A rental firm hires out flying test aircraft by the week to university groups and to companies that develop sensors. It needs a ready-to-fly quadcopter for development work, with open autopilot software, onto which a customer can bolt an instrument and plug in a computer on the first morning. The units travel in vans, are flown by learners and come down hard. The firm's own workshop must be able to put them right.

Customers fly outdoors in dry, dusty weather; rain is not required. The aircraft must hold its position and heading by satellite and compass, and show and record the view ahead. It is a middle-priced product: robust and repairable, but not a showpiece.

The maker is a small drone builder with machining, sheet cutting, several kinds of printing, bonding and electronics benches. It buys in mouldings, castings, sheet metal, finishing, circuit boards and catalogue parts.

| Need | Target or limit |
|---|---|
| Volume | 300 a year |
| Size class | 600 mm diagonally between rotor axes, to suit the firm's test stands |
| Payload | 1.5 kg, on the firm's existing plates: four M3 screws, 70 × 124 mm |
| Room below the payload mount | at least 120 mm above flat ground |
| Take-off mass, loaded | below 4.0 kg, the limit of the customers' flying category |
| Hover to an empty battery | 65 min without payload, 25 min with 1.5 kg |
| Control in wind | holds height tilted 30° at 4 kg |
| Landing | 3 g at 4 kg |
| Transport | case 550 × 550 × 350 mm inside, packed without tools |
| Customer ports | three serial, telemetry radio, CAN, USB-C, eight servo channels, battery-voltage outlet |
| Repair | broken arm changed within an hour with hand tools |

The designer's answer:

**How much rotor fits on 600 mm**

Hover time comes first, because it sets rotor size, battery and mass together. A 4 kg aircraft needs 39 N to hover, or 9.8 N a rotor. Tilted 30° it needs 39 / cos 30° = 45 N, and it must still have thrust left for control.

Four axes on a 600 mm diagonal stand 424 mm apart. Propellers of 381 mm leave 43 mm between the discs. I consider six rotors, which could limp home after a failure. On the same circle they stand 300 mm apart, and with the same gap they shrink to 257 mm. Total disc area drops from 0.456 to 0.311 m², and hover power rises by the root of that ratio, 21%. That would cost over ten minutes, so four it is.

I size each propeller for 6 N at 3,750 rpm and 0.12 N m, and 18 N at 6,500 rpm and 0.35 N m. Hovering unladen then takes 4 × 0.12 × 393 rad/s = 188 W at the shafts. A six-cell pack of 22.8 V and 10 Ah holds 228 Wh, so 65 minutes allows 210 W in all. That leaves 22 W for motor losses and electronics, which is too little: at the 85% usual for motors and drives of this size, the shafts alone draw 221 W, and the pack lasts 62 minutes at most.

A 4006 outrunner drives each propeller directly. At 340 rpm/V it gives 0.028 N m per ampere, so the drive's limit of 16 A gives 0.45 N m against the 0.35 needed. At 4 kg and 30° of tilt a rotor needs about 0.22 N m, and the motor can sustain 0.25. At 6,500 rpm the motor generates 19 V, so full thrust is there only on a well-charged pack. Two 684 bearings carry the 4 mm shaft. A washer and screw clamp their inner rings to the shaft's collar, and that is the path for the lift.

**Getting it into the case**

With one-piece propellers the aircraft needs a square of about 600 mm, even when it and they are turned to suit. I can make the propellers come off, fold the arms, or fold the blades. Loose propellers get lost, or go back on the wrong corner. Folding arms put a hinge where full thrust, rounded up to 20 N, bends the arm with almost 4 N m. So the blades fold and the arms stay fixed. With the blades turned inward the plan is 468 mm square.

Each blade root sits on a 5 mm bush between two 7075 bars. PTFE washers, pressed by an O-ring, keep it where it is put; spinning pulls it straight. Blades are moulded in PA6-GF30. At 2,400 a year, and with learners flying, this is the piece that most deserves a tool. At 6,500 rpm a blade of about 9.1 g, centred 88 mm out, pulls with some 370 N. The neck near the root also carries half the pair's lift, 9 N × 100 mm. At 4.2 mm thick its section modulus would be about 16 mm³ and the stress 56 MPa, and a thicker neck alone would leave 9 N × 80 mm over 15 mm³, or 48 MPa, just beyond it. So from the neck to 56 mm from the pivot the blade is a fifth thicker, 5 mm at the neck: about 23 mm³ and 39 MPa, with 9 MPa of pull on top. The extra lies underneath, so the blade folds as far as a thinner one. Unladen hover gives about a third of both stresses.

**Arms and body**

The body is two plates 26 mm apart, 2 mm below and 1.5 mm above, routed from phenolic laminate. A moulded shell would need large tools for 300 sets. With plates, a new hole is a change to a cutting file.

Each arm is a 20 mm phenolic tube with a 1 mm wall. At the outer clamp's face, 20 N × 191 mm over 270 mm³ is 14 MPa. Aluminium tube of the same size would be ten times as stiff, but the four would weigh about 67 g more, and I have only 100 g in hand. The price is flexibility: with a modulus of 7 GPa the tip rises about 2.5 mm under 20 N, and with 0.16 kg at the end the arm rings near 36 Hz. The rotors hover at 62 Hz, so they pass through that on the way up.

Two milled 6061 clamps hold each tube, at radii of 68 and 106 mm. Clamps and pod are bonded while they lie on one flat plate, which sets the rotor axis square without machining the tube's outside. An M3 screw in each also pins the tube with its tip. A damaged arm is therefore changed whole, with its pod, motor and drive.

The pod is milled from 6061 with a 1.2 mm wall. The motor sits above its bulkhead and the drive board below. A rib and a soft gap pad take heat from the transistors into the metal. Two supply leads and a signal lead run inside the tube and end in plugs at the body, so none of them hangs outside to be torn off.

**Battery, payload and legs**

The pack is 42 mm high and doesn't fit between the plates. On the deck it would take the place of the customer's ports. It goes below, on a 1.5 mm tray hung from four 5 mm posts. I put the posts on the payload's own 70 × 124 mm pattern, so the payload's standoffs screw through the tray into them and its weight never bends the tray. Battery and payload at 3 g make 75 N, 19 N a post. The pack slides out to the rear with the payload still on, and a printed stop keeps it off the camera.

Each leg is a 16 mm phenolic strut splayed 18° to a skid of the same tube, joined by a milled tee. In a level 3 g landing each skid takes 60 N, which bends the strut to 19 MPa at its block. If all of that arrives on one foot, 127 mm from the strut, it rises to about 48 MPa. The strut is bolted to its block, so a broken leg comes off with one screw. At the waist the plate screws have only 1.3 mm of laminate outside their holes. The leg block therefore has a heel with a second pair of screws 10 mm further in on the lower plate.

**Electronics and their leads**

The power board lies on the lower plate. Above it the autopilot floats on four foam rings: 22 g on 1.2 N/mm is 37 Hz, well below the hover speed. That is close to the arms' own frequency, which I don't like. Rings half as stiff would give 26 Hz; they aren't in the model yet. The customer's ports are in a milled box on the rear deck.

The compass must stay away from the supply leads. At full thrust 50 A flows in a pair 7 to 9 mm apart, and the field falls with the square of distance. On a mast, some 110 mm away from them, it is about 7 µT against the earth's 50 or so. But heading comes from the earth's horizontal part, some 20 µT in central Europe, so it could swing by 20°; the autopilot must be set to correct for current. The receiver's housing clears the nearest propeller disc by nearly 12 mm in plan. The mast plugs in, with a pin in one slot to keep its heading. Its locking sleeve engages 6 mm of thread, while a pin out of its slot lifts the mast 7 mm, so only a seated mast can be locked.

Clamps, posts and box are machined, since 300 sets don't pay for casting tools. Only blades, light covers and feet are moulded.

**Assembly and repair**

Arms are built and wired on the bench. Lower plate, leg blocks and power board come first, then the arms, their plugs and the autopilot. All plugs on the body's two boards are made before the deck goes on. Mast, legs, tray, propellers and battery follow from outside. To change an arm, the workshop takes off the battery and its tray, which covers one of the arm's belly screws, cuts the cable tie on the mast, unplugs the deck's leads, unscrews the power socket from the deck, takes out 26 deck screws and the arm's four belly screws, lifts off the deck, unplugs the arm and lifts it out.

**Against the brief**

- Size class: met, 600 mm.
- Payload mount: met; M3 threads at 70 × 124 mm, 138 mm above the ground against 120.
- Take-off mass: to be tested. 2.4 + 1.5 = 3.9 kg, but the pieces make up nearly all of the 2.4 before the leads are counted. The leads must be added up, and stay under 100 g.
- Hover: 65 minutes missed on paper, with 62 at most; the true figure is to be tested. A pack that closes the gap would take the loaded aircraft past 4.0 kg, so I ask the buyer: would 55 minutes do, which allows 249 W and so leaves 28 W for the electronics, or may the payload be lighter? With payload about 450 W gives 30 minutes; to be tested against 25.
- 30° tilt: 45 N of 72 N on a well-charged pack; to be tested on a nearly empty one.
- 3 g landing: to be tested. Level, the strut sees 19 MPa and the skid, with 30 N on each foot, about 21; on one foot the strut sees 48. These and the arm's 14 still have to be compared with the tube's bending strength, screw holes included.
- Case: met, 468 × 468 × 310 mm in 550 × 550 × 350, folded by hand.
- Ports: met, with three serial, one each of radio, CAN and USB-C, and two battery outlets, though the eight servo channels carry signals only, and servos need a supply of their own.
- Position and heading: to be tested, with the compass corrected.
- View ahead: met; a 1080p camera with microSD recorder and Wi-Fi link.
- Open autopilot software: not shown; the autopilot board must be specified to run it.
- Arm change within an hour: to be tested; the deck's 26 screws are the slow part.
- 300 a year: the processes suit it. Cost: not costed; the parts must be priced before I can call it middle-priced.

Known weak spots are the blade's neck at full thrust, which needs its 48 MPa checked against the fatigue strength of damp PA6-GF30 and a spin test, and the arms' resonance beside the autopilot mount's, open until softer rings are in. A blade that breaks there can hit someone, so no aircraft may be released before that test. The drives are set to cap the speed at 6,500 rpm, which their 0.45 N m would exceed on a full pack. The setting is made and checked on the bench, on spare arms too, and nothing is released without it. There is no stop button on board, so the pilot's radio must carry the kill switch. Open pods and ports rule out rain. Dust can enter too: the bearings must be ordered shielded, and motors and sockets tested in it.

design.py (build123d, millimetres) builds the pieces and their assembly, and ends with product, the parts list, where each made piece names the folder of its shop programs. Its other words: bodies: what moves as one, the first standing still; joins: how the copies of a body hold; joints: a tree, each at 0 in the pose drawn; holds_by: the pair that keeps a setting, or hand, or load; stops: copies that meet at the end of a range; cables: drawn only; order: each copy with the way it comes from, and how far; show: about six seconds of the product at work; yearly: how many are made in a year; spec: the ratings, loads, sizes and flows of such a product; drives: what moves each axis; tools: tool points with their payload; balances: it walks, flies, swims or balances; tolerances: datums, sizes and fits that matter, by piece. Part 1 of 3:

FILE: design.py
"""The nose points to -y, the aircraft's left side to +x."""
import math

from build123d import *


# ---------------------------------------------------------------- layout
MOTOR_R = 300  # centre to each rotor axis
ARM_ANGLES = (225, 45, 315, 135)  # rotors 1 to 4: front right, rear left, front left, rear right
PROP_ANGLES = (-41, -47, 45, 44)
BLADE_LAGS = (-2, 1, -5, 5, 4, -3, 0, 0)
CEILING_Z = 220  # lower face of the top plate
PLATE_T, DECK_T, TRAY_T = 2, 1.5, 1.5  # lower plate, top plate and battery tray
BODY_GAP = 26  # between the plates
DECK_Z = CEILING_Z + DECK_T
FLOOR_Z = CEILING_Z - BODY_GAP
BELLY_Z = FLOOR_Z - PLATE_T
ARM_Z = FLOOR_Z + BODY_GAP / 2
M3_CLEAR, M2_CLEAR = 3.4, 2.4
M3_CLOSE = 3.1  # where a screw also serves as a dowel
TAP_DRILL = {2: 1.6, 3: 2.5, 4: 3.3}
PITCH = {2: 0.4, 3: 0.5, 4: 0.7}
M3_BLIND = (5.5, 7)  # depth of thread and of drill
M2_BLIND = (5.7, 6.6)
SPOT_D = 6  # spot face under a button head
LEAD_IN = 0.3
BOARD_T = 1.6
BOND = 0.1
DOWEL_D, DOWEL_PLAY = 2, 0.05  # the dowels are bonded in

# ---------------------------------------------------------------- plates
PLATE_QUARTER = ((69, 37), (88, 56), (88, 70), (27, 131))  # waist, shoulder, nose
PLATE_CORNER_R = 4
STACK_XY = (31.5, 23.5)  # the posts that carry power board and autopilot
NOSE_POST_XY = (29, -123)
NOSE_POST_D = 5
PIN_WINDOW_D = 7  # clears the head of a tube screw
NOSE_SLOT = (-7, -93, 26, 4)  # x, y, length, width
ACCESSORY_XY = (25, -78)
DECK_SLOTS = ((-12.5, 103, 14, 6), (12.5, 103, 14, 6), (40.5, 72, 6, 14), (-11, 35.5, 30, 6), (13.5, 28, 11, 7))  # cable ways round the box
SLOT_R = 2
BUTTON_XY = (-52, 92)
BUTTON_HOLE, BUTTON_PANEL = 12.2, 2
SERVO_HOLE = (49, 90, 12)
GNSS_HOLE = (-50, 29, 11)  # passes the lead's JST GH plug
DRIVER_HOLE = 5  # in the lower plate, under each screw of the box
EAR_XY = (15, 124)  # holes in the ears of the lower plate
EAR_NOTCH = (18, 8)

# ---------------------------------------------------------------- arms
TUBE_D, TUBE_WALL = 20, 1
TUBE_PLAY = 0.1
TUBE_START, TUBE_END = 62, 277
CLAMP_RADII = (68, 106)
CLAMP_W, CLAMP_T = 28, 6
CLAMP_SCREW_Y = 10.5
CLAMP_EDGE = 1
GROMMET = (14, 6, 1)  # bore, length and rim; keeps the leads off the tube's cut edge

# ---------------------------------------------------------------- pod: z from the arm's axis, +x outward
POD_D, POD_H, POD_WALL = 44, 26, 1.2
POD_EDGE = 0.8
BULKHEAD = (6, 7.5)
SOCKET_D, SOCKET_END, SOCKET_BLEND = 23.5, 49, 2
SOCKET_RISE = 0.7  # the socket's wall is thicker on top, for its screw's thread
SOCKET_FLOOR = MOTOR_R - TUBE_END
SOCKET_SCREW_X = 38.5
SOCKET_SPOT_Z = 12.1
POD_CABLE_D = 12  # passes the arm's XT30 plug
LUG_R, LUG_D, LUG_Z = 17, 6, -6  # lugs for the drive board
LUG_BLEND = 3.2
BOARD_LUGS, COVER_LUGS = (60, 240), (120, 300)
NOTCH_W, NOTCH_H = 29, 7  # window of the light
PHASE_R, PHASE_ANGLES, PHASE_HOLE = 17.5, (-20, 0, 20), 3.6
BULLET_D, BULLET_Z, BULLET_SOCKET, BULLET_HOLE = 2, (-4, 2), (3, 7), 1.7  # the motor's three pins plug into the drive board
BRIDGE_X, BRIDGE_PITCH, FET_SIZE = 11.2, 6, (3.4, 0.9)  # the drive's three pairs of transistors
RIB_X, RIB_W = 11.7, 3.6  # leads their heat up into the bulkhead
GAP_PAD = (5, 17, 2)  # between rib and transistors, as squeezed from 2.5
RIB_Z = LUG_Z + GAP_PAD[2]
PIN_RADII = (*CLAMP_RADII, MOTOR_R - SOCKET_SCREW_X)
DRIVE_BOARD_D = 40
DRIVE_SUPPLY_XY = (-16, 3.2)
DRIVE_SIGNAL_XY = (-12.5, 0)
COVER_H, COVER_WALL, COVER_EDGE_R = 3, 1.4, 2
COVER_GAP = 0.2
COVER_LIP_H, COVER_ROOT_R = 2, 0.4
COVER_POST_D, COVER_WELL_D = 6.6, 4.2
COVER_DRAIN = 1.5
DRAFT = 1

# ---------------------------------------------------------------- 4006 outrunner, in the pod's coordinates
MOTOR_PCD, MOTOR_FLANGE_D, MOTOR_FLANGE_T = 19, 25, 4.5
MOTOR_SCREW_ANGLES = (45, 135, 225, 315)
STATOR_PIN_X, STATOR_PIN_L = -9.5, 8  # clocks the stator's terminals to the screws
MOTOR_PILOT_D, MOTOR_SHOULDER_D = 12, 15
FIT = 0.04
STATOR_D, STATOR_H, STATOR_BORE, STATOR_Z = 40, 6, 13, 14
STATOR_TOP = STATOR_Z + STATOR_H
SLOTS, POLES = 18, 24
YOKE_R, TOOTH_W, SHOE_T, SHOE_W = 13.3, 2.2, 1, 5.4
COIL_R, COIL_W, COIL_END = (13.6, 18.6), 4.4, 1.4
AIR_GAP, MAGNET_H, MAGNET_W = 0.25, 7, 4.4
RING_BORE, RING_Z = 42.6, (13.5, 23.5)
BEARING_BORE, BEARING_D, BEARING_W = 4, 9, 4  # 684
BEARING_Z = (BULKHEAD[0], STATOR_TOP - BEARING_W)
BEARING_SHOULDER_D, BEARING_BOND = 7.8, 0.02
BEARING_FLOAT = 0.2  # the lower bearing is bonded clear of its shoulder, its outer ring drawn down by 10 N of preload
SHAFT_Z, SHAFT_PRESS, JOURNAL_PLAY = (6.4, 31), 0.03, 0.01  # it ends inside the lower bearing, so that its screw clamps the inner rings
COLLAR_D, SPACER_BORE, RETAINER = 5.4, 4.1, (2.2, 1.5)  # collar, spacer and washer touch the inner rings only
SHAFT_THREAD = (6.5, 7.5)  # depth of thread and of drill
CAP_TOP, CAP_EDGE, CAP_CEILING = 26, 1.5, 24
CAP_Z, CAP_HUB, CAP_SPIGOT_BORE = 20.6, (26, 11), 40
CHANNEL_Z, CHANNEL_W, CHANNEL_FLARE_X, CHANNEL_FLARE = 25, 15, 16, 35
PROP_HOLES = (6, 10)  # propeller face: 4 mm pin, M3 pairs 12 and 20 apart

# ---------------------------------------------------------------- folding propeller, 15 x 5.5 inches
PROP_D, PROP_PITCH = 381, 140
PIVOT_X = 20
FOLD_BACK, FOLD_AHEAD = 156.7, 154  # a blade swings until it meets the other blade's root or the upper bar
BAR_W, LOWER_BAR_T, UPPER_BAR_T = 11, 4, 3
BAR_WINDOW = (27, 6.4)
ROOT_D, ROOT_T = 13, 5
WASHER = (5.3, 10, 0.5)  # bore, outside, thickness
BUSH_D, BUSH_BORE = 5, 3.05  # the screw centres the bush, and clamps the bars on it
CORD, CORD_ROOM = 2, 1.6  # a squeezed O-ring presses the washers on the root
BUSH_Z, BUSH_L = CHANNEL_Z + LOWER_BAR_T, CORD_ROOM + ROOT_T + 2 * WASHER[2]
ROOT_Z = BUSH_Z + CORD_ROOM + WASHER[2] + ROOT_T / 2
UPPER_BAR_Z = BUSH_Z + BUSH_L
BLADE_L = PROP_D / 2 - PIVOT_X
BLADE_LAND = 0.8  # at the trailing edge: the least that the filled nylon fills
# from the pivot, leading edge, trailing edge, share of the full pitch, thickness, camber
BLADE_ROWS = ((2, 5.5, -5.5, 0, 4.4, 0), (11, 5, -6, 0.2, 4.2, 0), (22, 6, -7.5, 0.6, 3.6, 0.2), (38, 8.5, -11, 0.9, 3, 0.6), (56, 10.5, -14, 1, 2.6, 0.9), (76, 11.5, -15, 1, 2.3, 1),
              (98, 11, -14.5, 1, 2, 1), (120, 9.5, -13.5, 1, 1.7, 0.8), (142, 7, -11, 1, 1.5, 0.6), (158, 4.5, -9, 1, 1.3, 0.4), (166, 3, -7, 1, 1.1, 0.2), (BLADE_L, 1, -4.5, 1, 1, 0))
BLADE_KEEL = {2: 0.2, 11: 0.85, 22: 0.72, 38: 0.6, 56: 0.52}  # by the distance from the pivot: thickness added underneath only, since the upper side meets the fold's stops
CHORD_POINTS = ((0, 0), (0.04, 0.55), (0.15, 0.88), (0.32, 1), (0.55, 0.85), (0.8, 0.45), (1, 0))  # share of the chord, share of the thickness

# ---------------------------------------------------------------- landing gear
SKID_X, SKID_L = 141, 280
LEG_TUBE_D, LEG_SPLAY = 16, 18
STRUT_L = 184
LEG_BLOCK_X, LEG_BLOCK_W = 62, 20
LEG_SCREW_XY = (66, 6)
LEG_HEEL_X, LEG_HEEL_SCREW_X, LEG_FLANGE_T = 52, 56, 4.5  # a second row of screws, well inside the lower plate's edge
LEG_POCKET = (17, 18, 3.2)  # width, depth from the inner face, corner radius
LEG_SOCKET_D, LEG_SOCKET_L, LEG_PIN_AT, LEG_SPOT_DEPTH = 19, 22, 12, 0.5
LEG_BORE_D, LEG_BORE_Z, LEG_TOP_HOLE_X = 10, 208, 75  # for a 10 mm accessory rod and its M4 set screw
LEG_TOP_EDGE = 2
TEE_D, TEE_L, TEE_FLOOR, TEE_TOP = 20, 22, 9.5, 22
TEE_PIN_Y, TEE_PIN_Z, STRUT_NOTCH = 7, (6.5, 12.5), (2.1, 4.5)  # one dowel places the skid and clocks the strut
FOOT_D, FOOT_COLLAR_D, FOOT_NECK_D, FOOT_L = 27, 23, 21, 31
FOOT_STEPS = (7, 9, 19, 22)  # collar, groove, tread, groove, cap
FOOT_END, FOOT_GRIP, FOOT_MOUTH = 4, 0.8, 1
SKID_Z = FOOT_D / 2
LEG_TOP = TEE_FLOOR + STRUT_L  # along the strut, from the skid's axis

# ---------------------------------------------------------------- battery, carrier and camera
BATTERY = (60, 190, 42)
BATTERY_Y, TRAY_Z, PAD_T = -10, 143, 1
BATTERY_Z = TRAY_Z + TRAY_T + PAD_T
TRAY_HALF = ((35, -68), (47, -56), (47, 17), (40, 24), (40, 51), (47, 58), (47, 86))
TRAY_SLOT_X, TRAY_SLOT_YS, TRAY_SLOT = 42.5, (-41, 3, 72), (4, 21)
TRAY_WINDOW, TRAY_WINDOW_YS = (32, 44), (-24, 40)
TRAY_POST_XY, TRAY_POST_D = (35, 62), 5
TRAY_POST_L = BELLY_Z - TRAY_Z - TRAY_T
STANDOFF = (5.5, 5, 6, 3.5)  # across flats, height, stud, thread; the payload bolts to four of them, clear of the straps
STOP, STOP_WALL, STOP_SCREW_X = (44, 5.5, 14), 2, 16  # ends the battery's way, behind the camera
STOP_Y = BATTERY_Y - (BATTERY[1] + STOP[1]) / 2
PILOT_HOLE = (1.7, 7)  # for a 2.2 mm tapping screw
STRAP_YS, STRAP_W, STRAP_T, STRAP_SLOT = (-17, 35), 20, 1.2, (3, 24)
PAD_SIZE, PAD_X, PAD_Y = (10, 140), 24, 9
CAMERA = (58, 20, 15)
CAMERA_Y, CAMERA_FEET, LENS_X, LENS_D = -121, 2, 7, 13
CARD_SLOT = (11.5, 1.2)  # microSD, in the camera's side
XT60_BODY, XT60_FLANGE, XT60_SCREW_X, XT60_PINS = (16, 8.2, 12), (28, 3), 11, 7.2  # mates with an XT60 plug
XT60_SHROUD, XT60_DEPTH, XT60_PIN_D = 1, 7, 3.5
OUTLET_Y, INLET_Y = 125, 106

# ---------------------------------------------------------------- boards between the plates
POWER_BOARD, POWER_TONGUE = (72, 56), (39, 86)  # the tongues carry the arms' sockets
PILOT_BOARD, PILOT_HOLE_D = (76, 60), 7  # it floats round the posts, which end its travel
SPACER_D, SPACER_H, INSULATOR_T = 6, 3, 0.25
POWER_Z = FLOOR_Z + SPACER_H
POWER_TOP = POWER_Z + BOARD_T
DAMPER_POST_D, DAMPER_POST_THREAD, SHELF_Z, SHELF_T = 5, (6.5, 8), 205.5, 1
DAMPER_D, DAMPER_H = 12, 5  # four rings of soft foam, 0.3 N/mm each, under 22 g: 37 Hz up and down, 18 Hz sideways
PILOT_Z = SHELF_Z + DAMPER_H
ARM_SOCKET_Y, ARM_PIN_BACK, ARM_PLUG_L = 35, 8, 11  # XT30PW, female
POWER_INLET_PADS = ((-4.5, 35), (4.5, 35))
POWER_BOX_PADS = ((23.5, 13), (17.5, 13))
POWER_DECK_PADS = ((-23.5, 13), (-17.5, 13))
POWER_BUTTON_XY, POWER_PILOT_XY = (-32, 5), (0, -39)  # JST GH sockets
PILOT_ARM_XY, PILOT_LINK_XY, PILOT_GNSS_XY, PILOT_POWER_XY, PILOT_CAMERA_XY = (34, 13), (-8, 25), (-34, 0), (0, -26), (-16, -26)
BUTTON_LINK, BUTTON_LINK_XY = (5.5, 8, 4), (-27, 116)  # the button's lead unplugs at the open side of the body
RECEIVER, RECEIVER_XY = (22, 36, 9), (14, 76)

# ---------------------------------------------------------------- interface box: z from the deck
BOX, BOX_Y, BOX_R = (72, 57, 13), 70, 3
BOX_WALL, BOX_SKIN, BOX_SPLIT, BOX_SEAM, BOX_EDGE = 1.5, 1.2, 5, 0.3, 0.4
BOX_WINDOW = (56, 41)  # in the floor; the deck closes it
BOX_SCREW_XY, BOX_BOSS_D, BOX_INNER_R = (31.5, 24), 5.6, 2.2
STEP_X, STEP_W, STEP_H = 19.5, 27, 2
HEADER_Y, HEADER_PITCH, HEADER_WAYS, HEADER_PIN, HEADER_PROUD = 6.5, 2.54, 9, 0.64, 1.2
XT30, XT30_SHROUD, XT30_DEPTH = (10.2, 11.5, 5.2), 0.7, 6
XT30_PIN_X, XT30_PIN_BACK, XT30_HOLE = 2.5, 13.1, 1.9  # XT30PW
XT30_IN_X, XT30_OUT_Y = 13, -14.5
LINK, LINK_X = (27, 7, 5), -11  # 40-way socket for the autopilot's harness
GH_PITCH, GH_DEPTH, GH_H = 1.25, 4.1, 4.3  # JST GH
SERIAL_XS, RADIO_X, CAN_Y = (-20, -7.5, 5), 19.5, 2.5
USB, USB_Y = (9, 7.4, 3.3), 15  # USB-C
PORT_PLAY, PLUG_GRIP = 0.3, 0.04
USB_SETBACK = 0.6  # behind the box's outer face; the GH sockets are flush with it, so that a finger reaches their plugs' latches
INTERFACE_BOARD = (68, 53)
TONGUES = (("rear", -0.5, 52), ("right", CAN_Y, 10))  # side, place and width: the board runs through the wall under the GH sockets

# ---------------------------------------------------------------- mast and satellite receiver: z from the deck
MAST_XY = (-64, 34)
MAST_FOOT, MAST_SCREW_Y = (26, 10, 3), 9
MAST_THREAD, MAST_PITCH, MAST_POST_TOP, MAST_RELIEF = 8, 1, 18, (6.6, 2.5)
SLEEVE_D, SLEEVE_Z, SLEEVE_LIP = 10, (6, 29), 2
SLEEVE_THREAD_Z, SLEEVE_SKIRT = (12, 20), 8.2  # 6 mm engage, less than the 7 mm by which a pin out of its slot lifts the mast
STEM_D, STEM_FLANGE_D, STEM_TOP, STEM_SPIGOT_L = 6, 6.8, 43, 9
MAST_PIN_Y, MAST_PIN_Z, MAST_SLOT = (-3.2, 0.8), 12, (2.1, 7.5)  # a pin on one side, in a slot toward the nose, keeps the compass's heading
ROD_D, ROD_Z = 4, (31, 69)
ROD_PIN, ROD_PIN_AT, ROD_PIN_Y = (1, 4), 4, -1  # a dowel from one side clocks each end of the rod
ROD_PIN_ZS = (ROD_Z[0] + ROD_PIN_AT, ROD_Z[1] - ROD_PIN_AT)
TIE, TIE_HEAD, TIE_Z = (2.5, 1), (5, 4.7, 3.6), 54  # holds the lead to the rod
GNSS_LEAD_D = 2.4
TIED_X = (ROD_D + GNSS_LEAD_D) / 2 + 0.1
SEAT_NECK_D, SEAT_Z, SEAT_D, SEAT_T, SEAT_SCREW_R = 7.5, (62, 73), 18, 3, 6.3
PUCK_D, PUCK_UP, PUCK_DOWN, PUCK_BAND, PUCK_WALL = 59, 8, 7, 2.5, 1.5
PUCK_Z = SEAT_Z[1] + PUCK_DOWN  # the seam
PUCK_FLAT_D = 26
PUCK_SCREW_R, PUCK_BOSS_D, PUCK_WELL_D, PUCK_WELL_Z = 19.5, 6.6, 4.6, -4.2
PUCK_SCREW_ANGLES = (90, 180, 270)  # seat, base and module go together one way only
PUCK_PORT_X, PUCK_PORT_L, PUCK_HOOD = 17, 7.5, (6, 14.4, 8)  # the lead's JST GH socket: its mouth, the window before it, the hood over it
ARROW, ARROW_Y = (5, 6, 0.4), -8  # points to the nose
GNSS_D, GNSS_Z, GNSS_T, PATCH = 46, -2.2, 1, (25, 4)

UP = (Align.CENTER, Align.CENTER, Align.MIN)
DOWN = (Align.CENTER, Align.CENTER, Align.MAX)


def polar(r, angle):
    return r * math.cos(math.radians(angle)), r * math.sin(math.radians(angle))


def corners(x, y):
    return [(x, y), (-x, y), (-x, -y), (x, -y)]


def on_arm(angle, r, across=0):
    (x, y), (u, v) = polar(r, angle), polar(across, angle + 90)
    return x + u, y + v


def gh_width(ways):
    return (ways - 1) * GH_PITCH + 4.5


def turned(profile):
    """A solid of revolution about z from (radius, z) points."""
    with BuildPart() as body:
        with BuildSketch(Plane.XZ):
            with BuildLine():
                Polyline(*profile, close=True)
            make_face()
        revolve(axis=Axis.Z)
    return body.part


def tapped(size, depths):
    """A blind tapped hole from z = 0 downward: thread, tap drill and its point."""
    thread, drill = depths
    core = TAP_DRILL[size] / 2
    return turned([(0, 0), (size / 2, 0), (size / 2, -thread), (core, -thread), (core, -drill), (0, -drill - core * math.tan(math.radians(20)))])


CLAMP_SCREWS = [on_arm(a, r, s * CLAMP_SCREW_Y) for a in ARM_ANGLES for r in CLAMP_RADII for s in (1, -1)]
NOSE_POSTS = [(s * NOSE_POST_XY[0], NOSE_POST_XY[1]) for s in (1, -1)]
FRAME_SCREWS = CLAMP_SCREWS + corners(*LEG_SCREW_XY) + NOSE_POSTS
BELLY_SCREWS = FRAME_SCREWS + corners(LEG_HEEL_SCREW_X, LEG_SCREW_XY[1])
STOP_SCREWS = [(s * STOP_SCREW_X, STOP_Y) for s in (1, -1)]
BOX_SCREWS = [(x, BOX_Y + y) for x, y in corners(*BOX_SCREW_XY)]
MOTOR_SCREWS = [polar(MOTOR_PCD / 2, a) for a in MOTOR_SCREW_ANGLES]
PHASES = [polar(PHASE_R, a) for a in PHASE_ANGLES]
PUCK_SCREWS, SEAT_SCREWS = ([polar(r, a) for a in PUCK_SCREW_ANGLES] for r in (PUCK_SCREW_R, SEAT_SCREW_R))
MAST_SCREWS = [(MAST_XY[0], MAST_XY[1] + s * MAST_SCREW_Y) for s in (1, -1)]


# ================================================================ body
def plate_outline():
    side = [(x, -y) for x, y in PLATE_QUARTER[::-1]] + list(PLATE_QUARTER)
    with BuildSketch() as outline:
        Polygon(*side, *[(-x, -y) for x, y in side], align=None)
        fillet(outline.vertices(), PLATE_CORNER_R)
    return outline.sketch


def make_top_plate():
    with BuildPart() as plate:
        with BuildSketch():
            add(plate_outline())
            for x, y, length, width in DECK_SLOTS:
                with Locations((x, y)):
                    RectangleRounded(length, width, SLOT_R, mode=Mode.SUBTRACT)
            with Locations(NOSE_SLOT[:2]):
                SlotOverall(*NOSE_SLOT[2:], mode=Mode.SUBTRACT)
            with Locations((0, OUTLET_Y)):
                RectangleRounded(XT60_BODY[0] + 2 * PORT_PLAY, XT60_BODY[1] + 2 * PORT_PLAY, 1.6, mode=Mode.SUBTRACT)
        extrude(amount=DECK_T)
        with Locations(*FRAME_SCREWS, *corners(*STACK_XY), *MAST_SCREWS, *[(s * ACCESSORY_XY[0], ACCESSORY_XY[1]) for s in (1, -1)]):
            Hole(M3_CLEAR / 2)
        with Locations(*[on_arm(a, r) for a in ARM_ANGLES for r in CLAMP_RADII]):
            Hole(PIN_WINDOW_D / 2)
        with Locations(*BOX_SCREWS, (XT60_SCREW_X, OUTLET_Y), (-XT60_SCREW_X, OUTLET_Y)):
            Hole(M2_CLEAR / 2)
        for x, y, d in ((*BUTTON_XY, BUTTON_HOLE), SERVO_HOLE, GNSS_HOLE):
            with Locations((x, y)):
                Hole(d / 2)
    return plate.part


def make_lower_plate():
    nose = PLATE_QUARTER[-1][1]
    with BuildPart() as plate:
        with BuildSketch():
            add(plate_outline())
            with Locations((0, nose), (0, -nose)):
                RectangleRounded(EAR_NOTCH[0], 2 * EAR_NOTCH[1], PLATE_CORNER_R, mode=Mode.SUBTRACT)
            with Locations((0, INLET_Y)):
                RectangleRounded(XT60_BODY[0] + 2 * PORT_PLAY, XT60_BODY[1] + 2 * PORT_PLAY, 1.6, mode=Mode.SUBTRACT)
        extrude(amount=PLATE_T)
        with Locations(*BELLY_SCREWS, *corners(*STACK_XY), *corners(*TRAY_POST_XY), *corners(*EAR_XY)):
            Hole(M3_CLEAR / 2)
        with Locations((XT60_SCREW_X, INLET_Y), (-XT60_SCREW_X, INLET_Y), *STOP_SCREWS):
            Hole(M2_CLEAR / 2)
        with Locations(*BOX_SCREWS):
            Hole(DRIVER_HOLE / 2)
    return plate.part


def make_arm_clamp():
    """The bore runs along x; the plates lie on the faces at +z and -z. The tube is bonded in, and pinned by the tip of the screw on top."""
    bore = (TUBE_D + TUBE_PLAY) / 2
    with BuildPart() as clamp:
        Box(CLAMP_T, CLAMP_W, BODY_GAP)
        chamfer(clamp.edges().filter_by(Axis.X), CLAMP_EDGE)
        Cylinder(bore, CLAMP_T, rotation=(0, 90, 0), mode=Mode.SUBTRACT)
        chamfer(clamp.edges().filter_by(GeomType.CIRCLE), LEAD_IN)
        with Locations(*[Location((0, y, side * BODY_GAP / 2), (90 - 90 * side, 0, 0)) for y in (CLAMP_SCREW_Y, -CLAMP_SCREW_Y) for side in (1, -1)]):
            add(tapped(3, M3_BLIND), mode=Mode.SUBTRACT)
        Cylinder(3 / 2, BODY_GAP, align=UP, mode=Mode.SUBTRACT)
    return clamp.part


def post(diameter, length, depths=M3_BLIND):
    with BuildPart() as body:
        Cylinder(diameter / 2, length, align=UP)
        chamfer(body.edges().filter_by(GeomType.CIRCLE), 0.2)
        with Locations(Location((0, 0, length)), Location((0, 0, 0), (180, 0, 0))):
            add(tapped(3, depths), mode=Mode.SUBTRACT)
    return body.part


def make_nose_post():
    return post(NOSE_POST_D, BODY_GAP)


def make_tray_post():
    return post(TRAY_POST_D, TRAY_POST_L)


def make_battery_tray():
    with BuildPart() as tray:
        with BuildSketch() as outline:
            Polygon(*TRAY_HALF, *[(-x, y) for x, y in TRAY_HALF[::-1]], align=None)
            fillet(outline.vertices(), PLATE_CORNER_R)
            with Locations(*[(s * TRAY_SLOT_X, y) for y in TRAY_SLOT_YS for s in (1, -1)]):
                SlotOverall(TRAY_SLOT[1], TRAY_SLOT[0], rotation=90, mode=Mode.SUBTRACT)
            with Locations(*[(s * (BATTERY[0] + STRAP_SLOT[0]) / 2, y) for y in STRAP_YS for s in (1, -1)]):
                SlotOverall(STRAP_SLOT[1], STRAP_SLOT[0], rotation=90, mode=Mode.SUBTRACT)
            with Locations(*[(0, y) for y in TRAY_WINDOW_YS]):
                RectangleRounded(*TRAY_WINDOW, PLATE_CORNER_R, mode=Mode.SUBTRACT)
        extrude(amount=TRAY_T)
        with Locations(*corners(*TRAY_POST_XY)):
            Hole(M3_CLEAR / 2)
    return tray.part


def make_battery_pad():
    with BuildPart() as pad:
        with BuildSketch():
            RectangleRounded(*PAD_SIZE, SLOT_R)
        extrude(amount=PAD_T)
    return pad.part


def make_battery_stop():
    """Hangs from z = 0; the battery meets its face at +y."""
    length, depth, height = STOP
    with BuildPart() as stop:
        with BuildSketch() as section:
            with Locations((0, (depth - STOP_WALL) / 2)):
                Rectangle(length, STOP_WALL)
            with Locations((STOP_SCREW_X, 0), (-STOP_SCREW_X, 0)):
                Rectangle(depth, depth)
            fillet(section.vertices(), 0.8)
        extrude(amount=-height)
        with Locations((STOP_SCREW_X, 0), (-STOP_SCREW_X, 0)):
            Cylinder(PILOT_HOLE[0] / 2, PILOT_HOLE[1], align=DOWN, mode=Mode.SUBTRACT)
    return stop.part


# ================================================================ arms and pods
def tube(diameter, length):
    with BuildPart() as body:
        with BuildSketch(Plane.YZ):
            Circle(diameter / 2)
            Circle(diameter / 2 - TUBE_WALL, mode=Mode.SUBTRACT)
        extrude(amount=length)
    return body.part


def make_arm_tube():
    with BuildPart() as arm:
        add(tube(TUBE_D, TUBE_END - TUBE_START))
        with Locations(*[(r - TUBE_START, 0, 0) for r in PIN_RADII]):
            Cylinder(M3_CLOSE / 2, TUBE_D, align=UP, mode=Mode.SUBTRACT)
    return arm.part


def pod_room():
    """The drive board's room, less the four lugs, each blended into the wall."""
    wall = POD_D / 2 - POD_WALL
    centre, apart = wall - LUG_BLEND, LUG_D / 2 + LUG_BLEND
    spread = math.degrees(math.acos((LUG_R ** 2 + centre ** 2 - apart ** 2) / (2 * LUG_R * centre)))
    with BuildSketch() as room:
        Circle(wall)
        for a in BOARD_LUGS + COVER_LUGS:
            Polygon(polar(LUG_R, a), polar(centre, a - spread), polar(POD_D, a - spread), polar(POD_D, a + spread), polar(centre, a + spread), align=None, mode=Mode.SUBTRACT)
            with Locations(polar(LUG_R, a)):
                Circle(LUG_D / 2, mode=Mode.SUBTRACT)
            with Locations(polar(centre, a - spread), polar(centre, a + spread)):
                Circle(LUG_BLEND)
    return room.sketch


def pod_rib():
    with BuildSketch() as rib:
        with Locations((RIB_X, 0)):
            SlotCenterToCenter(2 * BRIDGE_PITCH, RIB_W, rotation=90)
    return rib.sketch


def pod_body():
    """The drum, and the socket blended into it."""
    with BuildPart() as body:
        Cylinder(POD_D / 2, POD_H + 10)
        with BuildSketch(Plane.YZ):
            with Locations((0, SOCKET_RISE)):
                Circle(SOCKET_D / 2)
        extrude(amount=-SOCKET_END)
        fillet([e for e in body.edges() if e.geom_type not in (GeomType.CIRCLE, GeomType.LINE)], SOCKET_BLEND)
        Box(3 * SOCKET_END, 2 * POD_D, POD_H, mode=Mode.INTERSECT)
    return body.part


def make_pod():
    r, top = POD_D / 2, POD_H / 2
    with BuildPart() as pod:
        add(pod_body())
        add(turned([(r - POD_EDGE, top), (r + 1 + POD_EDGE, top), (r + 0.5, top - POD_EDGE - 0.5)]), mode=Mode.SUBTRACT)
        # motor recess above the bulkhead, drive cavity below it
        with Locations((0, 0, BULKHEAD[1])):
            Cylinder(r - POD_WALL, POD_H, align=UP, mode=Mode.SUBTRACT)
        with Locations((0, 0, LUG_Z)):
            Cylinder(r - POD_WALL, POD_H, align=DOWN, mode=Mode.SUBTRACT)
        with BuildSketch(Plane.XY.offset(LUG_Z)):
            add(pod_room())
        extrude(amount=BULKHEAD[0] - LUG_Z, mode=Mode.SUBTRACT)
        with BuildSketch(Plane.XY.offset(RIB_Z)):
            add(pod_rib())
        extrude(amount=BULKHEAD[0] - RIB_Z)
        with Locations((r, 0, -top)):
            Box(POD_D / 2, NOTCH_W, NOTCH_H, align=UP, mode=Mode.SUBTRACT)
        Hole(MOTOR_PILOT_D / 2)
        with Locations(*MOTOR_SCREWS):
            Hole(M3_CLEAR / 2)
        with Locations(*PHASES):
            Hole(PHASE_HOLE / 2)
        with Locations(*[Location((*polar(LUG_R, a), LUG_Z), (180, 0, 0)) for a in BOARD_LUGS + COVER_LUGS]):
            add(tapped(2, M2_BLIND), mode=Mode.SUBTRACT)
        # tube seat, cable way and the screw on top
        seat = (TUBE_D + TUBE_PLAY) / 2
        with Locations(Location((0, 0, 0), (0, -90, 0))):
            add(turned([(0, r - 5), (POD_CABLE_D / 2, r - 5), (POD_CABLE_D / 2, SOCKET_FLOOR), (seat, SOCKET_FLOOR), (seat, SOCKET_END - LEAD_IN), (seat + LEAD_IN, SOCKET_END), (0, SOCKET_END)]), mode=Mode.SUBTRACT)
        with Locations((-SOCKET_SCREW_X, 0, 0)):
            Cylinder(3 / 2, SOCKET_D, align=UP, mode=Mode.SUBTRACT)
        with Locations((-SOCKET_SCREW_X, 0, SOCKET_SPOT_Z)):
            Cylinder(SPOT_D / 2, SOCKET_D, align=UP, mode=Mode.SUBTRACT)
    return pod.part


COVER_RIM_Z = -POD_H / 2 - COVER_GAP
COVER_POST_Z = LUG_Z - BOARD_T
COVER_SEAT_Z = COVER_POST_Z - COVER_WALL


def cover_wells():
    """The two screw wells, open from below."""
    with BuildPart() as wells:
        with BuildSketch(Plane.XY.offset(COVER_SEAT_Z)):
            with Locations(*[polar(LUG_R, a) for a in COVER_LUGS]):
                Circle(COVER_WELL_D / 2)
        extrude(amount=-POD_H / 2, taper=-DRAFT)
    return wells.part


def make_light_cover():
    r, low, lean = POD_D / 2, -POD_H / 2 - COVER_H, math.tan(math.radians(DRAFT))
    lip, tab_top = r - POD_WALL - COVER_GAP, -POD_H / 2 + NOTCH_H - COVER_GAP
    inside = lip - COVER_WALL + 0.3
    with BuildPart() as cover:
        with BuildSketch(Plane.XZ) as section:
            with BuildLine():
                Polyline((0, low), (r, low), (r, COVER_RIM_Z), (lip, COVER_RIM_Z), (lip, COVER_RIM_Z + COVER_LIP_H), (inside + 0.1, COVER_RIM_Z + COVER_LIP_H), (inside, low + COVER_WALL), (0, low + COVER_WALL), close=True)
            make_face()
            fillet(section.vertices().group_by(Axis.Y)[2].sort_by(Axis.X)[0], COVER_ROOT_R)
            fillet(section.vertices().group_by(Axis.Y)[1].sort_by(Axis.X)[-1], COVER_WALL / 2)
            fillet(section.vertices().group_by(Axis.Y)[0].sort_by(Axis.X)[-1], COVER_EDGE_R)
        revolve(axis=Axis.Z)
        # the tab that fills the pod's window
        rise = tab_top - COVER_RIM_Z
        with BuildPart(mode=Mode.ADD):
            add(turned([(lip - 0.2, COVER_RIM_Z), (r, COVER_RIM_Z), (r - rise * lean, tab_top), (lip - 0.2 + rise * lean, tab_top)]))
            with BuildSketch(Plane.XY.offset(COVER_RIM_Z)):
                with Locations((r, 0)):
                    Rectangle(r, NOTCH_W - 2 * COVER_GAP)
            extrude(amount=rise, taper=DRAFT, mode=Mode.INTERSECT)
        with BuildSketch(Plane.XY.offset(COVER_POST_Z)):
            with Locations(*[polar(LUG_R, a) for a in COVER_LUGS]):
                Circle(COVER_POST_D / 2 - 0.2)
        extrude(amount=low + COVER_WALL / 2 - COVER_POST_Z, taper=-DRAFT)
        add(cover_wells(), mode=Mode.SUBTRACT)
        with Locations(*[polar(LUG_R, a) for a in COVER_LUGS]):
            Hole(M2_CLEAR / 2)
        Hole(COVER_DRAIN / 2)
    return cover.part


def make_drive_board():
    with BuildPart() as board:
        Cylinder(DRIVE_BOARD_D / 2, BOARD_T, align=UP)
        with Locations(*[polar(LUG_R, a) for a in BOARD_LUGS + COVER_LUGS]):
            Hole(2.2 / 2)
        with Locations(*PHASES):
            Hole(BULLET_HOLE / 2)
    return board.part


# ================================================================ motor
def make_motor_base():
    (low, seat), bore, shoulder = BULKHEAD, (BEARING_D + BEARING_BOND) / 2, BEARING_Z[0] + BEARING_W + BEARING_FLOAT
    pilot, tower, c = (MOTOR_PILOT_D - FIT) / 2, (STATOR_BORE - FIT) / 2, LEAD_IN
    with BuildPart() as base:
        add(turned([(bore + c, low), (pilot - c, low), (pilot, low + c), (pilot, seat), (MOTOR_FLANGE_D / 2, seat), (MOTOR_FLANGE_D / 2, seat + MOTOR_FLANGE_T), (MOTOR_SHOULDER_D / 2, seat + MOTOR_FLANGE_T),
                    (MOTOR_SHOULDER_D / 2, STATOR_Z), (tower, STATOR_Z), (tower, STATOR_TOP - c), (tower - c, STATOR_TOP), (bore + c, STATOR_TOP), (bore, STATOR_TOP - c), (bore, BEARING_Z[1]),
                    (BEARING_SHOULDER_D / 2, BEARING_Z[1]), (BEARING_SHOULDER_D / 2, shoulder), (bore, shoulder), (bore, low + c)]))
        with Locations(*MOTOR_SCREWS):
            Hole(3 / 2)
        with Locations((STATOR_PIN_X, 0)):
            Hole((DOWEL_D + DOWEL_PLAY) / 2)
    return base.part


def make_stator():
    r = STATOR_D / 2
    with BuildPart() as stack:
        with BuildSketch(Plane.XY.offset(STATOR_Z)):
            Circle(YOKE_R)
            with PolarLocations((YOKE_R + r - SHOE_T) / 2, SLOTS):
                Rectangle(r - YOKE_R, TOOTH_W)
            with PolarLocations(r, SLOTS):
                Rectangle(2 * SHOE_T, SHOE_W)
            Circle(r, mode=Mode.INTERSECT)
            Circle(STATOR_BORE / 2, mode=Mode.SUBTRACT)
            with Locations((STATOR_PIN_X, 0)):
                SlotOverall(DOWEL_D + 1, DOWEL_D + BOND, mode=Mode.SUBTRACT)
        extrude(amount=STATOR_H)
    return stack.part


def make_windings():
    with BuildPart() as coils:
        for k in range(SLOTS):
            with BuildSketch(Plane.YZ.rotated((0, 0, k * 360 / SLOTS)).offset(COIL_R[0])):
                with Locations((0, STATOR_Z + STATOR_H / 2)):
                    RectangleRounded(COIL_W, STATOR_H + 2 * COIL_END, COIL_END)
                    Rectangle(TOOTH_W, STATOR_H, mode=Mode.SUBTRACT)
        extrude(amount=COIL_R[1] - COIL_R[0])
        add(turned([(16, STATOR_Z - 0.8), (18, STATOR_Z - 0.8), (18, STATOR_Z - 2.2), (16, STATOR_Z - 2.2)]))  # the links from coil to coil
        (tip, neck), pin, sleeve = BULLET_Z, (BULLET_D + PLUG_GRIP) / 2, BULLET_SOCKET[0] / 2
        with Locations(*PHASES):  # the terminals, insulated where they pass the bulkhead
            add(turned([(0, tip), (pin - 0.6, tip), (pin, tip + 0.8), (pin, neck), (sleeve, neck), (sleeve, STATOR_Z - 1.8), (0, STATOR_Z - 1.8)]))
    return coils.part


def make_magnets():
    low = STATOR_Z + (STATOR_H - MAGNET_H) / 2
    with BuildPart() as magnets:
        with BuildSketch(Plane.XY.offset(low)):
            with PolarLocations(RING_BORE / 2, POLES):
                Rectangle(4, MAGNET_W)
            Circle(RING_BORE / 2 - 0.02, mode=Mode.INTERSECT)
            Circle(STATOR_D / 2 + AIR_GAP, mode=Mode.SUBTRACT)
        extrude(amount=MAGNET_H)
        add(turned([(STATOR_D / 2 + 0.5, STATOR_TOP), (RING_BORE / 2 - 0.1, STATOR_TOP), (RING_BORE / 2 - 0.1, low + MAGNET_H), (STATOR_D / 2 + 0.5, low + MAGNET_H)]))  # the comb that spaces them
    return magnets.part


def make_rotor_ring():
    with BuildPart() as ring:
        with BuildSketch(Plane.XY.offset(RING_Z[0])):
            Circle(POD_D / 2)
            Circle(RING_BORE / 2, mode=Mode.SUBTRACT)
        extrude(amount=RING_Z[1] - RING_Z[0])
    return ring.part


def cap_channel():
    mouth = CHANNEL_W / 2 + (POD_D / 2 + 2 - CHANNEL_FLARE_X) * math.tan(math.radians(CHANNEL_FLARE))
    half = [(POD_D / 2 + 2, mouth), (CHANNEL_FLARE_X, CHANNEL_W / 2), (-CHANNEL_FLARE_X, CHANNEL_W / 2), (-POD_D / 2 - 2, mouth)]
    with BuildSketch() as channel:
        Polygon(*half, *[(-x, -y) for x, y in half], align=None)
        fillet([v for v in channel.vertices() if abs(v.X) < POD_D / 2], 4)
    return channel.sketch


def cap_recess():
    """The room over the windings, round the hub."""
    with BuildSketch() as recess:
        Circle(CAP_SPIGOT_BORE / 2)
        SlotOverall(*CAP_HUB, mode=Mode.SUBTRACT)
    return recess.sketch


def make_rotor_cap():
    """With its shaft, ring and magnets it is balanced to G6.3, by epoxy in the corner of the recess."""
    r, spigot, bore = POD_D / 2, (RING_BORE - FIT) / 2, BEARING_BORE / 2
    with BuildPart() as cap:
        add(turned([(bore, CAP_Z + LEAD_IN), (bore + LEAD_IN, CAP_Z), (spigot - LEAD_IN, CAP_Z), (spigot, CAP_Z + LEAD_IN), (spigot, RING_Z[1]), (r, RING_Z[1]), (r, CAP_TOP - CAP_EDGE),
                    (r - CAP_EDGE, CAP_TOP), (bore, CAP_TOP)]))
        with BuildSketch(Plane.XY.offset(CAP_Z)):
            add(cap_recess())
        extrude(amount=CAP_CEILING - CAP_Z, mode=Mode.SUBTRACT)
        with BuildSketch(Plane.XY.offset(CHANNEL_Z)):
            add(cap_channel())
        extrude(amount=CAP_TOP, mode=Mode.SUBTRACT)
        with Locations(*[(s * x, 0) for x in PROP_HOLES for s in (1, -1)]):
            Hole(3 / 2)
    return cap.part


def make_motor_shaft():
    (low, top), r, seat, pin, c = SHAFT_Z, (BEARING_BORE - JOURNAL_PLAY) / 2, (BEARING_BORE + SHAFT_PRESS) / 2, (BEARING_BORE - FIT) / 2, LEAD_IN
    with BuildPart() as shaft:
        add(turned([(0, low), (r - c, low), (r, low + c), (r, STATOR_TOP), (COLLAR_D / 2, STATOR_TOP), (COLLAR_D / 2, CAP_Z), (seat, CAP_Z), (seat, CHANNEL_Z), (pin, CHANNEL_Z), (pin, top - c), (pin - c, top), (0, top)]))
        with Locations(Location((0, 0, low), (180, 0, 0))):
            add(tapped(2, SHAFT_THREAD), mode=Mode.SUBTRACT)
    return shaft.part


def make_shaft_washer():
    return ring(RETAINER[0], COLLAR_D, RETAINER[1])


def make_bearing_spacer():
    return ring(SPACER_BORE, COLLAR_D, BEARING_Z[1] - BEARING_Z[0] - BEARING_W)


# ================================================================ propeller
def make_lower_hub_bar():
    with BuildPart() as bar:
        with BuildSketch():
            SlotCenterToCenter(2 * PIVOT_X, BAR_W)
        extrude(amount=LOWER_BAR_T)
        chamfer(bar.edges().group_by(Axis.Z)[-1], LEAD_IN)
        Hole(BEARING_BORE / 2)
        with Locations((PROP_HOLES[1], 0), (-PROP_HOLES[1], 0)):
            Hole(M3_CLEAR / 2)
        with Locations((PIVOT_X, 0), (-PIVOT_X, 0)):
            Hole(3 / 2)
    return bar.part


def make_upper_hub_bar():
    with BuildPart() as bar:
        with BuildSketch():
            SlotCenterToCenter(2 * PIVOT_X, BAR_W)
        extrude(amount=UPPER_BAR_T)
        chamfer(bar.edges().group_by(Axis.Z)[-1], LEAD_IN)
        with BuildSketch():
            SlotOverall(*BAR_WINDOW)
        extrude(amount=UPPER_BAR_T, mode=Mode.SUBTRACT)
        with Locations((PIVOT_X, 0), (-PIVOT_X, 0)):
            Hole(M3_CLEAR / 2)
    return bar.part


def make_pivot_bush():
    with BuildPart() as bush:
        Cylinder(BUSH_D / 2, BUSH_L, align=UP)
        chamfer(bush.edges().filter_by(GeomType.CIRCLE), 0.2)
        Hole(BUSH_BORE / 2)
    return bush.part


def camber_line(row, hand):
    """(y, z, half thickness) from the leading edge to the trailing edge; hand 1 turns anticlockwise from above."""
    x, lead, trail, share, thick, camber = row
    keel = BLADE_KEEL.get(x, 0)
    slope = share * PROP_PITCH / (2 * math.pi * (x + PIVOT_X))
    line = []
    for u, part in CHORD_POINTS:
        y = lead + u * (trail - lead)
        line.append((hand * y, slope * y + 4 * camber * u * (1 - u) - part * keel / 2, (part * (thick + keel) + (1 - part) * u * BLADE_LAND) / 2))
    return line


def blade(hand):
    """A pair lifts 6 N at 3,750 rpm and 0.12 N m, and 18 N at 6,500 rpm and 0.35 N m. Blades are weighed and paired to 0.01 g."""
    steps = [math.sqrt(u) for u, _ in CHORD_POINTS]  # nearly even, though the points are close together round the nose
    sections = []
    for row in BLADE_ROWS:
        back, face = ([Vector(row[0], y, z + side * t) for y, z, t in camber_line(row, hand)] for side in (1, -1))
        skin = Edge.make_spline(back[:0:-1] + face, parameters=[1 - s for s in steps[:0:-1]] + [1 + s for s in steps])
        sections.append(Face(Wire([skin, Edge.make_line(face[-1], back[-1])])))
    with BuildPart() as body:
        loft(sections)
        with Locations((0, 0, -ROOT_T / 2)):  # keeps the lower washer's seat flat
            Cylinder(WASHER[1] / 2 + 0.3, ROOT_T, align=DOWN, mode=Mode.SUBTRACT)
        Cylinder(ROOT_D / 2, ROOT_T)
        Cylinder((BUSH_D + 0.2) / 2, ROOT_T, mode=Mode.SUBTRACT)
    return body.part


def make_blade_ccw():
    return blade(1)


def make_blade_cw():
    return blade(-1)


# ================================================================ landing gear
LEG = Location((SKID_X, 0, SKID_Z), (0, -LEG_SPLAY, 0))  # z up the strut, from the skid's axis
LEG_IN_BLOCK = Pos(-LEG_BLOCK_X, 0, -FLOOR_Z) * LEG  # the block's origin is on its underside, straight below the inner face over the heel


def leg_block_profile():
    """(x, z) corners of the block: its shoulder is square to the strut, and its outer face runs along it."""
    shoulder, lean = (LEG_IN_BLOCK * Pos(LEG_BLOCK_W / 2, 0, LEG_TOP)).position, math.tan(math.radians(LEG_SPLAY))
    crest = shoulder.X - (BODY_GAP - shoulder.Z) * lean
    heel = LEG_HEEL_X - LEG_BLOCK_X
    return [(heel, 0), (shoulder.X - shoulder.Z / lean, 0), (shoulder.X, shoulder.Z), (crest + LEG_TOP_EDGE * lean, BODY_GAP - LEG_TOP_EDGE), (crest - LEG_TOP_EDGE, BODY_GAP), (0, BODY_GAP),
            (0, LEG_FLANGE_T), (heel, LEG_FLANGE_T)]


def leg_block_side():
    with BuildSketch() as side:
        Polygon(*leg_block_profile(), align=None)
        fillet([v for v in side.vertices() if (v.X, v.Y) == (0, LEG_FLANGE_T)], LEG_POCKET[2])
    return side.sketch


def leg_socket():
    """Across the strut; its inner side has a flat for the nut."""
    with BuildSketch() as section:
        Circle(LEG_SOCKET_D / 2)
        with Locations((LEG_SPOT_DEPTH, 0)):
            Rectangle(LEG_SOCKET_D, LEG_SOCKET_D + 1, mode=Mode.INTERSECT)
    return section.sketch

def make_leg_block():
    seat, mouth, (width, depth, corner) = (LEG_TUBE_D + TUBE_PLAY) / 2, LEG_TOP - LEG_SOCKET_L, LEG_POCKET
    with BuildPart() as block:
        with BuildSketch(Plane.XZ):
            add(leg_block_side())
        extrude(amount=LEG_BLOCK_W / 2, both=True)
        with BuildSketch(Plane(LEG_IN_BLOCK).offset(mouth)):
            add(leg_socket())
        extrude(amount=LEG_SOCKET_L + 1)
        with Locations(LEG_IN_BLOCK):
            add(turned([(0, LEG_TOP), (seat, LEG_TOP), (seat, mouth + LEAD_IN), (seat + LEAD_IN, mouth), (0, mouth)]), mode=Mode.SUBTRACT)
        with Locations(LEG_IN_BLOCK * Location((0, 0, LEG_TOP - LEG_PIN_AT), (0, 90, 0))):
            Cylinder(M3_CLOSE / 2, LEG_SOCKET_D + 1, mode=Mode.SUBTRACT)
            with Locations((0, 0, LEG_SOCKET_D / 2 - LEG_SPOT_DEPTH)):
                Cylinder(SPOT_D / 2, 2, align=UP, mode=Mode.SUBTRACT)
        with BuildSketch(Plane.YZ.offset(depth)):
            with Locations((0, BODY_GAP / 2)):
                RectangleRounded(width, BODY_GAP - 2 * LEG_FLANGE_T, corner)
        extrude(amount=-depth - corner - 1, mode=Mode.SUBTRACT)
        with Locations((0, 0, LEG_BORE_Z - FLOOR_Z)):
            Cylinder(LEG_BORE_D / 2, 4 * LEG_BLOCK_W, rotation=(0, 90, 0), mode=Mode.SUBTRACT)
        with Locations((LEG_TOP_HOLE_X - LEG_BLOCK_X, 0, LEG_BORE_Z - FLOOR_Z)):
            Cylinder(4 / 2, BODY_GAP, align=UP, mode=Mode.SUBTRACT)
        with Locations(*[(x - LEG_BLOCK_X, s * LEG_SCREW_XY[1]) for x in (LEG_SCREW_XY[0], LEG_HEEL_SCREW_X) for s in (1, -1)]):
            Hole(3 / 2)
    return block.part


def make_strut():
    """Along x, from the leg block down to the tee."""
    with BuildPart() as strut:
        add(tube(LEG_TUBE_D, STRUT_L))
        with Locations((LEG_PIN_AT, 0, 0)):
            Hole(M3_CLOSE / 2)
        with BuildSketch(Plane.XZ):
            with Locations((STRUT_L, 0)):
                SlotOverall(2 * STRUT_NOTCH[1], STRUT_NOTCH[0])
        extrude(amount=-LEG_TUBE_D, mode=Mode.SUBTRACT)
    return strut.part


def make_skid():
    """It has the dowel's hole twice, and goes in either way round."""
    with BuildPart() as skid:
        add(tube(LEG_TUBE_D, SKID_L))
        with Locations(*[(SKID_L / 2 + s * TEE_PIN_Y, 0, 0) for s in (1, -1)]):
            Cylinder(STRUT_NOTCH[0] / 2, LEG_TUBE_D, align=UP, mode=Mode.SUBTRACT)
    return skid.part


def make_tee():
    """The skid runs along y and the strut up z; both are bonded in."""
    seat = (LEG_TUBE_D + TUBE_PLAY) / 2
    with BuildPart() as tee:
        Cylinder(TEE_D / 2, TEE_L, rotation=(90, 0, 0))
        Cylinder(LEG_SOCKET_D / 2, TEE_TOP, align=UP)
        Cylinder(seat, TEE_L, rotation=(90, 0, 0), mode=Mode.SUBTRACT)
        with Locations((0, 0, TEE_FLOOR)):
            Cylinder(seat, TEE_TOP, align=UP, mode=Mode.SUBTRACT)
        chamfer([e for e in tee.edges().filter_by(GeomType.CIRCLE) if abs(e.radius - seat) < 0.01 and (abs(e.arc_center.Y) > 1 or e.arc_center.Z > TEE_TOP - 1)], LEAD_IN)
        with Locations((0, TEE_PIN_Y, 0)):
            Cylinder((DOWEL_D + DOWEL_PLAY) / 2, TEE_FLOOR, align=UP, mode=Mode.SUBTRACT)
    return tee.part


def make_foot():
    """Along z, from the mouth to the closed end."""
    bore, collar, neck, tread = (LEG_TUBE_D - FOOT_GRIP) / 2, FOOT_COLLAR_D / 2, FOOT_NECK_D / 2, FOOT_D / 2
    a, b, c, d = FOOT_STEPS
    with BuildPart() as foot:
        with BuildSketch(Plane.XZ) as section:
            with BuildLine():
                Polyline((bore, FOOT_MOUTH), (bore + FOOT_MOUTH, 0), (collar, 0), (collar, a), (neck, a), (neck, b), (tread, b), (tread, c), (neck, c), (neck, d), (collar, d), (collar, FOOT_L - 1.5), (collar / 2, FOOT_L), (0, FOOT_L),
                         (0, FOOT_L - FOOT_END), (bore, FOOT_L - FOOT_END), close=True)
            make_face()
            fillet([v for v in section.vertices() if v.X > tread - 0.1 or v.X > collar - 0.1 and v.Y > d + 1], 2)
            fillet([v for v in section.vertices() if abs(v.X - collar) < 0.01 and min(abs(v.Y - z) for z in (0, a, d)) < 0.01], 0.8)
        revolve(axis=Axis.Z)
    return foot.part


# ================================================================ boards in the body
ARM_PORTS = [Location((math.copysign(POWER_TONGUE[0] / 2, x), math.copysign(ARM_SOCKET_Y, y)), math.copysign(90, -x)) for a in ARM_ANGLES for x, y in [polar(1, a)]]


def power_outline():
    with BuildSketch() as outline:
        Rectangle(*POWER_BOARD)
        Rectangle(*POWER_TONGUE)
        fillet(outline.vertices(), 1.5)
    return outline.sketch


def make_power_board():
    with BuildPart() as board:
        extrude(power_outline(), amount=BOARD_T)
        with Locations(*corners(*STACK_XY)):
            Hole(3.2 / 2)
        with Locations(*[place * Pos(s * XT30_PIN_X, -ARM_PIN_BACK) for place in ARM_PORTS for s in (1, -1)]):
            Hole(XT30_HOLE / 2)
    return board.part


def make_board_insulator():
    with BuildPart() as film:
        with BuildSketch():
            add(power_outline())
            with Locations(*corners(*STACK_XY)):
                Circle(SPACER_D / 2 + 0.2, mode=Mode.SUBTRACT)
        extrude(amount=INSULATOR_T)
    return film.part


def make_damper_post():
    """From the power board up to the deck, with a shelf for the autopilot's damper."""
    length = CEILING_Z - POWER_TOP
    with BuildPart() as body:
        add(post(DAMPER_POST_D, length, DAMPER_POST_THREAD))
        with BuildSketch(Plane.XY.offset(SHELF_Z - POWER_TOP)):
            Circle(DAMPER_D / 2)
            Circle(DAMPER_POST_D / 2, mode=Mode.SUBTRACT)
        extrude(amount=-SHELF_T)
    return body.part


def make_autopilot_damper():
    """Open-cell polyurethane of about 20 kPa, adhesive on both faces."""
    return ring(PILOT_HOLE_D, DAMPER_D, DAMPER_H)


def make_autopilot_board():
    with BuildPart() as board:
        with BuildSketch():
            RectangleRounded(*PILOT_BOARD, DAMPER_D / 2)
        extrude(amount=BOARD_T)
        with Locations(*corners(*STACK_XY)):
            Hole(PILOT_HOLE_D / 2)
    return board.part


def make_interface_board():
    with BuildPart() as board:
        with BuildSketch() as outline:
            RectangleRounded(*INTERFACE_BOARD, BOX_INNER_R)
            for side, along, width in TONGUES:
                with Locations(Pos(0, 0, -BOX_SPLIT) * port(side, along)):
                    Rectangle(width, 2 * BOX_WALL, align=(Align.CENTER, Align.MAX))
            rounded = [v for e in outline.edges().filter_by(GeomType.CIRCLE) for v in e.vertices()]
            fillet([v for v in outline.vertices() if v not in rounded], 0.5)
        extrude(amount=BOARD_T)
        with Locations(*corners(*BOX_SCREW_XY)):
            Hole(2.2 / 2)
        with Locations(*[place * Pos(s * XT30_PIN_X, -XT30_PIN_BACK) for place in (port("front", XT30_IN_X), port("left", XT30_OUT_Y)) for s in (1, -1)]):
            Hole(XT30_HOLE / 2)
    return board.part


# ================================================================ interface box
def port(side, along, setback=0):
    """A socket's place on the board: its mouth lies in or behind the box's outer face, and looks along its own +y."""
    x, y = BOX[0] / 2 - setback, BOX[1] / 2 - setback
    at, turn = {"rear": ((along, y), 0), "front": ((along, -y), 180), "left": ((x, along), -90), "right": ((-x, along), 90)}[side]
    return Location((*at, BOX_SPLIT), turn)


HEADER = (HEADER_WAYS * HEADER_PITCH, 13, 3 * HEADER_PITCH)
# side, place along it, width, height
PORTS = [("front", LINK_X, LINK[0], LINK[2]), ("front", XT30_IN_X, XT30[0], XT30[2]), ("left", XT30_OUT_Y, XT30[0], XT30[2]), ("left", HEADER_Y, HEADER[0], HEADER[2]),
         *[("rear", x, gh_width(6), GH_H) for x in SERIAL_XS], ("rear", RADIO_X, gh_width(5), GH_H), ("right", CAN_Y, gh_width(4), GH_H), ("right", USB_Y, USB[0], USB[2])]


def box_room():
    """The inside of the box, less the four corner bosses."""
    w, d = BOX[0] - 2 * BOX_WALL, BOX[1] - 2 * BOX_WALL
    with BuildSketch() as room:
        Rectangle(w, d)
        with Locations(*corners(w / 2, d / 2)):
            RectangleRounded(w - 2 * BOX_SCREW_XY[0] + BOX_BOSS_D, d - 2 * BOX_SCREW_XY[1] + BOX_BOSS_D, BOX_BOSS_D / 2 - 0.5, mode=Mode.SUBTRACT)
        fillet([v for v in room.vertices() if abs(v.X) > w / 2 - 0.01 or abs(v.Y) > d / 2 - 0.01], BOX_INNER_R)
    return room.sketch


def make_box_base():
    with BuildPart() as base:
        with BuildSketch():
            RectangleRounded(*BOX[:2], BOX_R)
        extrude(amount=BOX_SPLIT - BOX_SEAM)
        with BuildSketch(Plane.XY.offset(BOX_SPLIT - BOARD_T)):
            RectangleRounded(BOX[0] - 2 * BOX_WALL, BOX[1] - 2 * BOX_WALL, BOX_INNER_R)
        extrude(amount=BOARD_T, mode=Mode.SUBTRACT)
        with BuildSketch(Plane.XY.offset(BOX_SKIN)):
            add(box_room())
        extrude(amount=BOX_SPLIT, mode=Mode.SUBTRACT)
        with BuildSketch():
            RectangleRounded(*BOX_WINDOW, 2 * BOX_R)
        extrude(amount=BOX_SKIN, mode=Mode.SUBTRACT)
        for side, along, width in TONGUES:
            with Locations(port(side, along)):
                Box(width + 2 * PORT_PLAY, 2 * BOX_WALL + 1, BOARD_T, align=DOWN, mode=Mode.SUBTRACT)
        with Locations(*corners(*BOX_SCREW_XY)):
            Hole(M2_CLEAR / 2)
    return base.part


def lid_step(inset):
    """The raised step over the header, or the room under it."""
    with BuildSketch() as step:
        with Locations((BOX[0] / 2, HEADER_Y)):
            RectangleRounded(2 * (BOX[0] / 2 - STEP_X - inset), STEP_W - 2 * inset, BOX_INNER_R)
        Rectangle(BOX[0], BOX[1], mode=Mode.INTERSECT)
    return step.sketch


def make_box_lid():
    with BuildPart() as lid:
        with BuildSketch(Plane.XY.offset(BOX_SPLIT)):
            RectangleRounded(*BOX[:2], BOX_R)
        extrude(amount=BOX[2] - BOX_SPLIT)
        chamfer(lid.edges().group_by(Axis.Z)[-1], BOX_EDGE)
        with BuildSketch(Plane.XY.offset(BOX[2] - BOX_EDGE)):
            add(lid_step(0))
        extrude(amount=STEP_H + BOX_EDGE)
        chamfer(lid.edges().group_by(Axis.Z)[-1], BOX_EDGE)
        with BuildSketch(Plane.XY.offset(BOX_SPLIT)):
            add(box_room())
        extrude(amount=BOX[2] - BOX_SKIN - BOX_SPLIT, mode=Mode.SUBTRACT)
        with BuildSketch(Plane.XY.offset(BOX_SPLIT)):
            add(lid_step((STEP_W - HEADER[0]) / 2 - PORT_PLAY))
        extrude(amount=BOX[2] + STEP_H - BOX_SKIN - BOX_SPLIT, mode=Mode.SUBTRACT)
        for side, along, width, height in PORTS:
            with Locations(port(side, along)):
                Box(width + 2 * PORT_PLAY, 2 * BOX_WALL + 4, height + PORT_PLAY, align=UP, mode=Mode.SUBTRACT)
        with Locations(*[Location((x, y, BOX_SPLIT), (180, 0, 0)) for x, y in corners(*BOX_SCREW_XY)]):
            add(tapped(2, M2_BLIND), mode=Mode.SUBTRACT)
    return lid.part
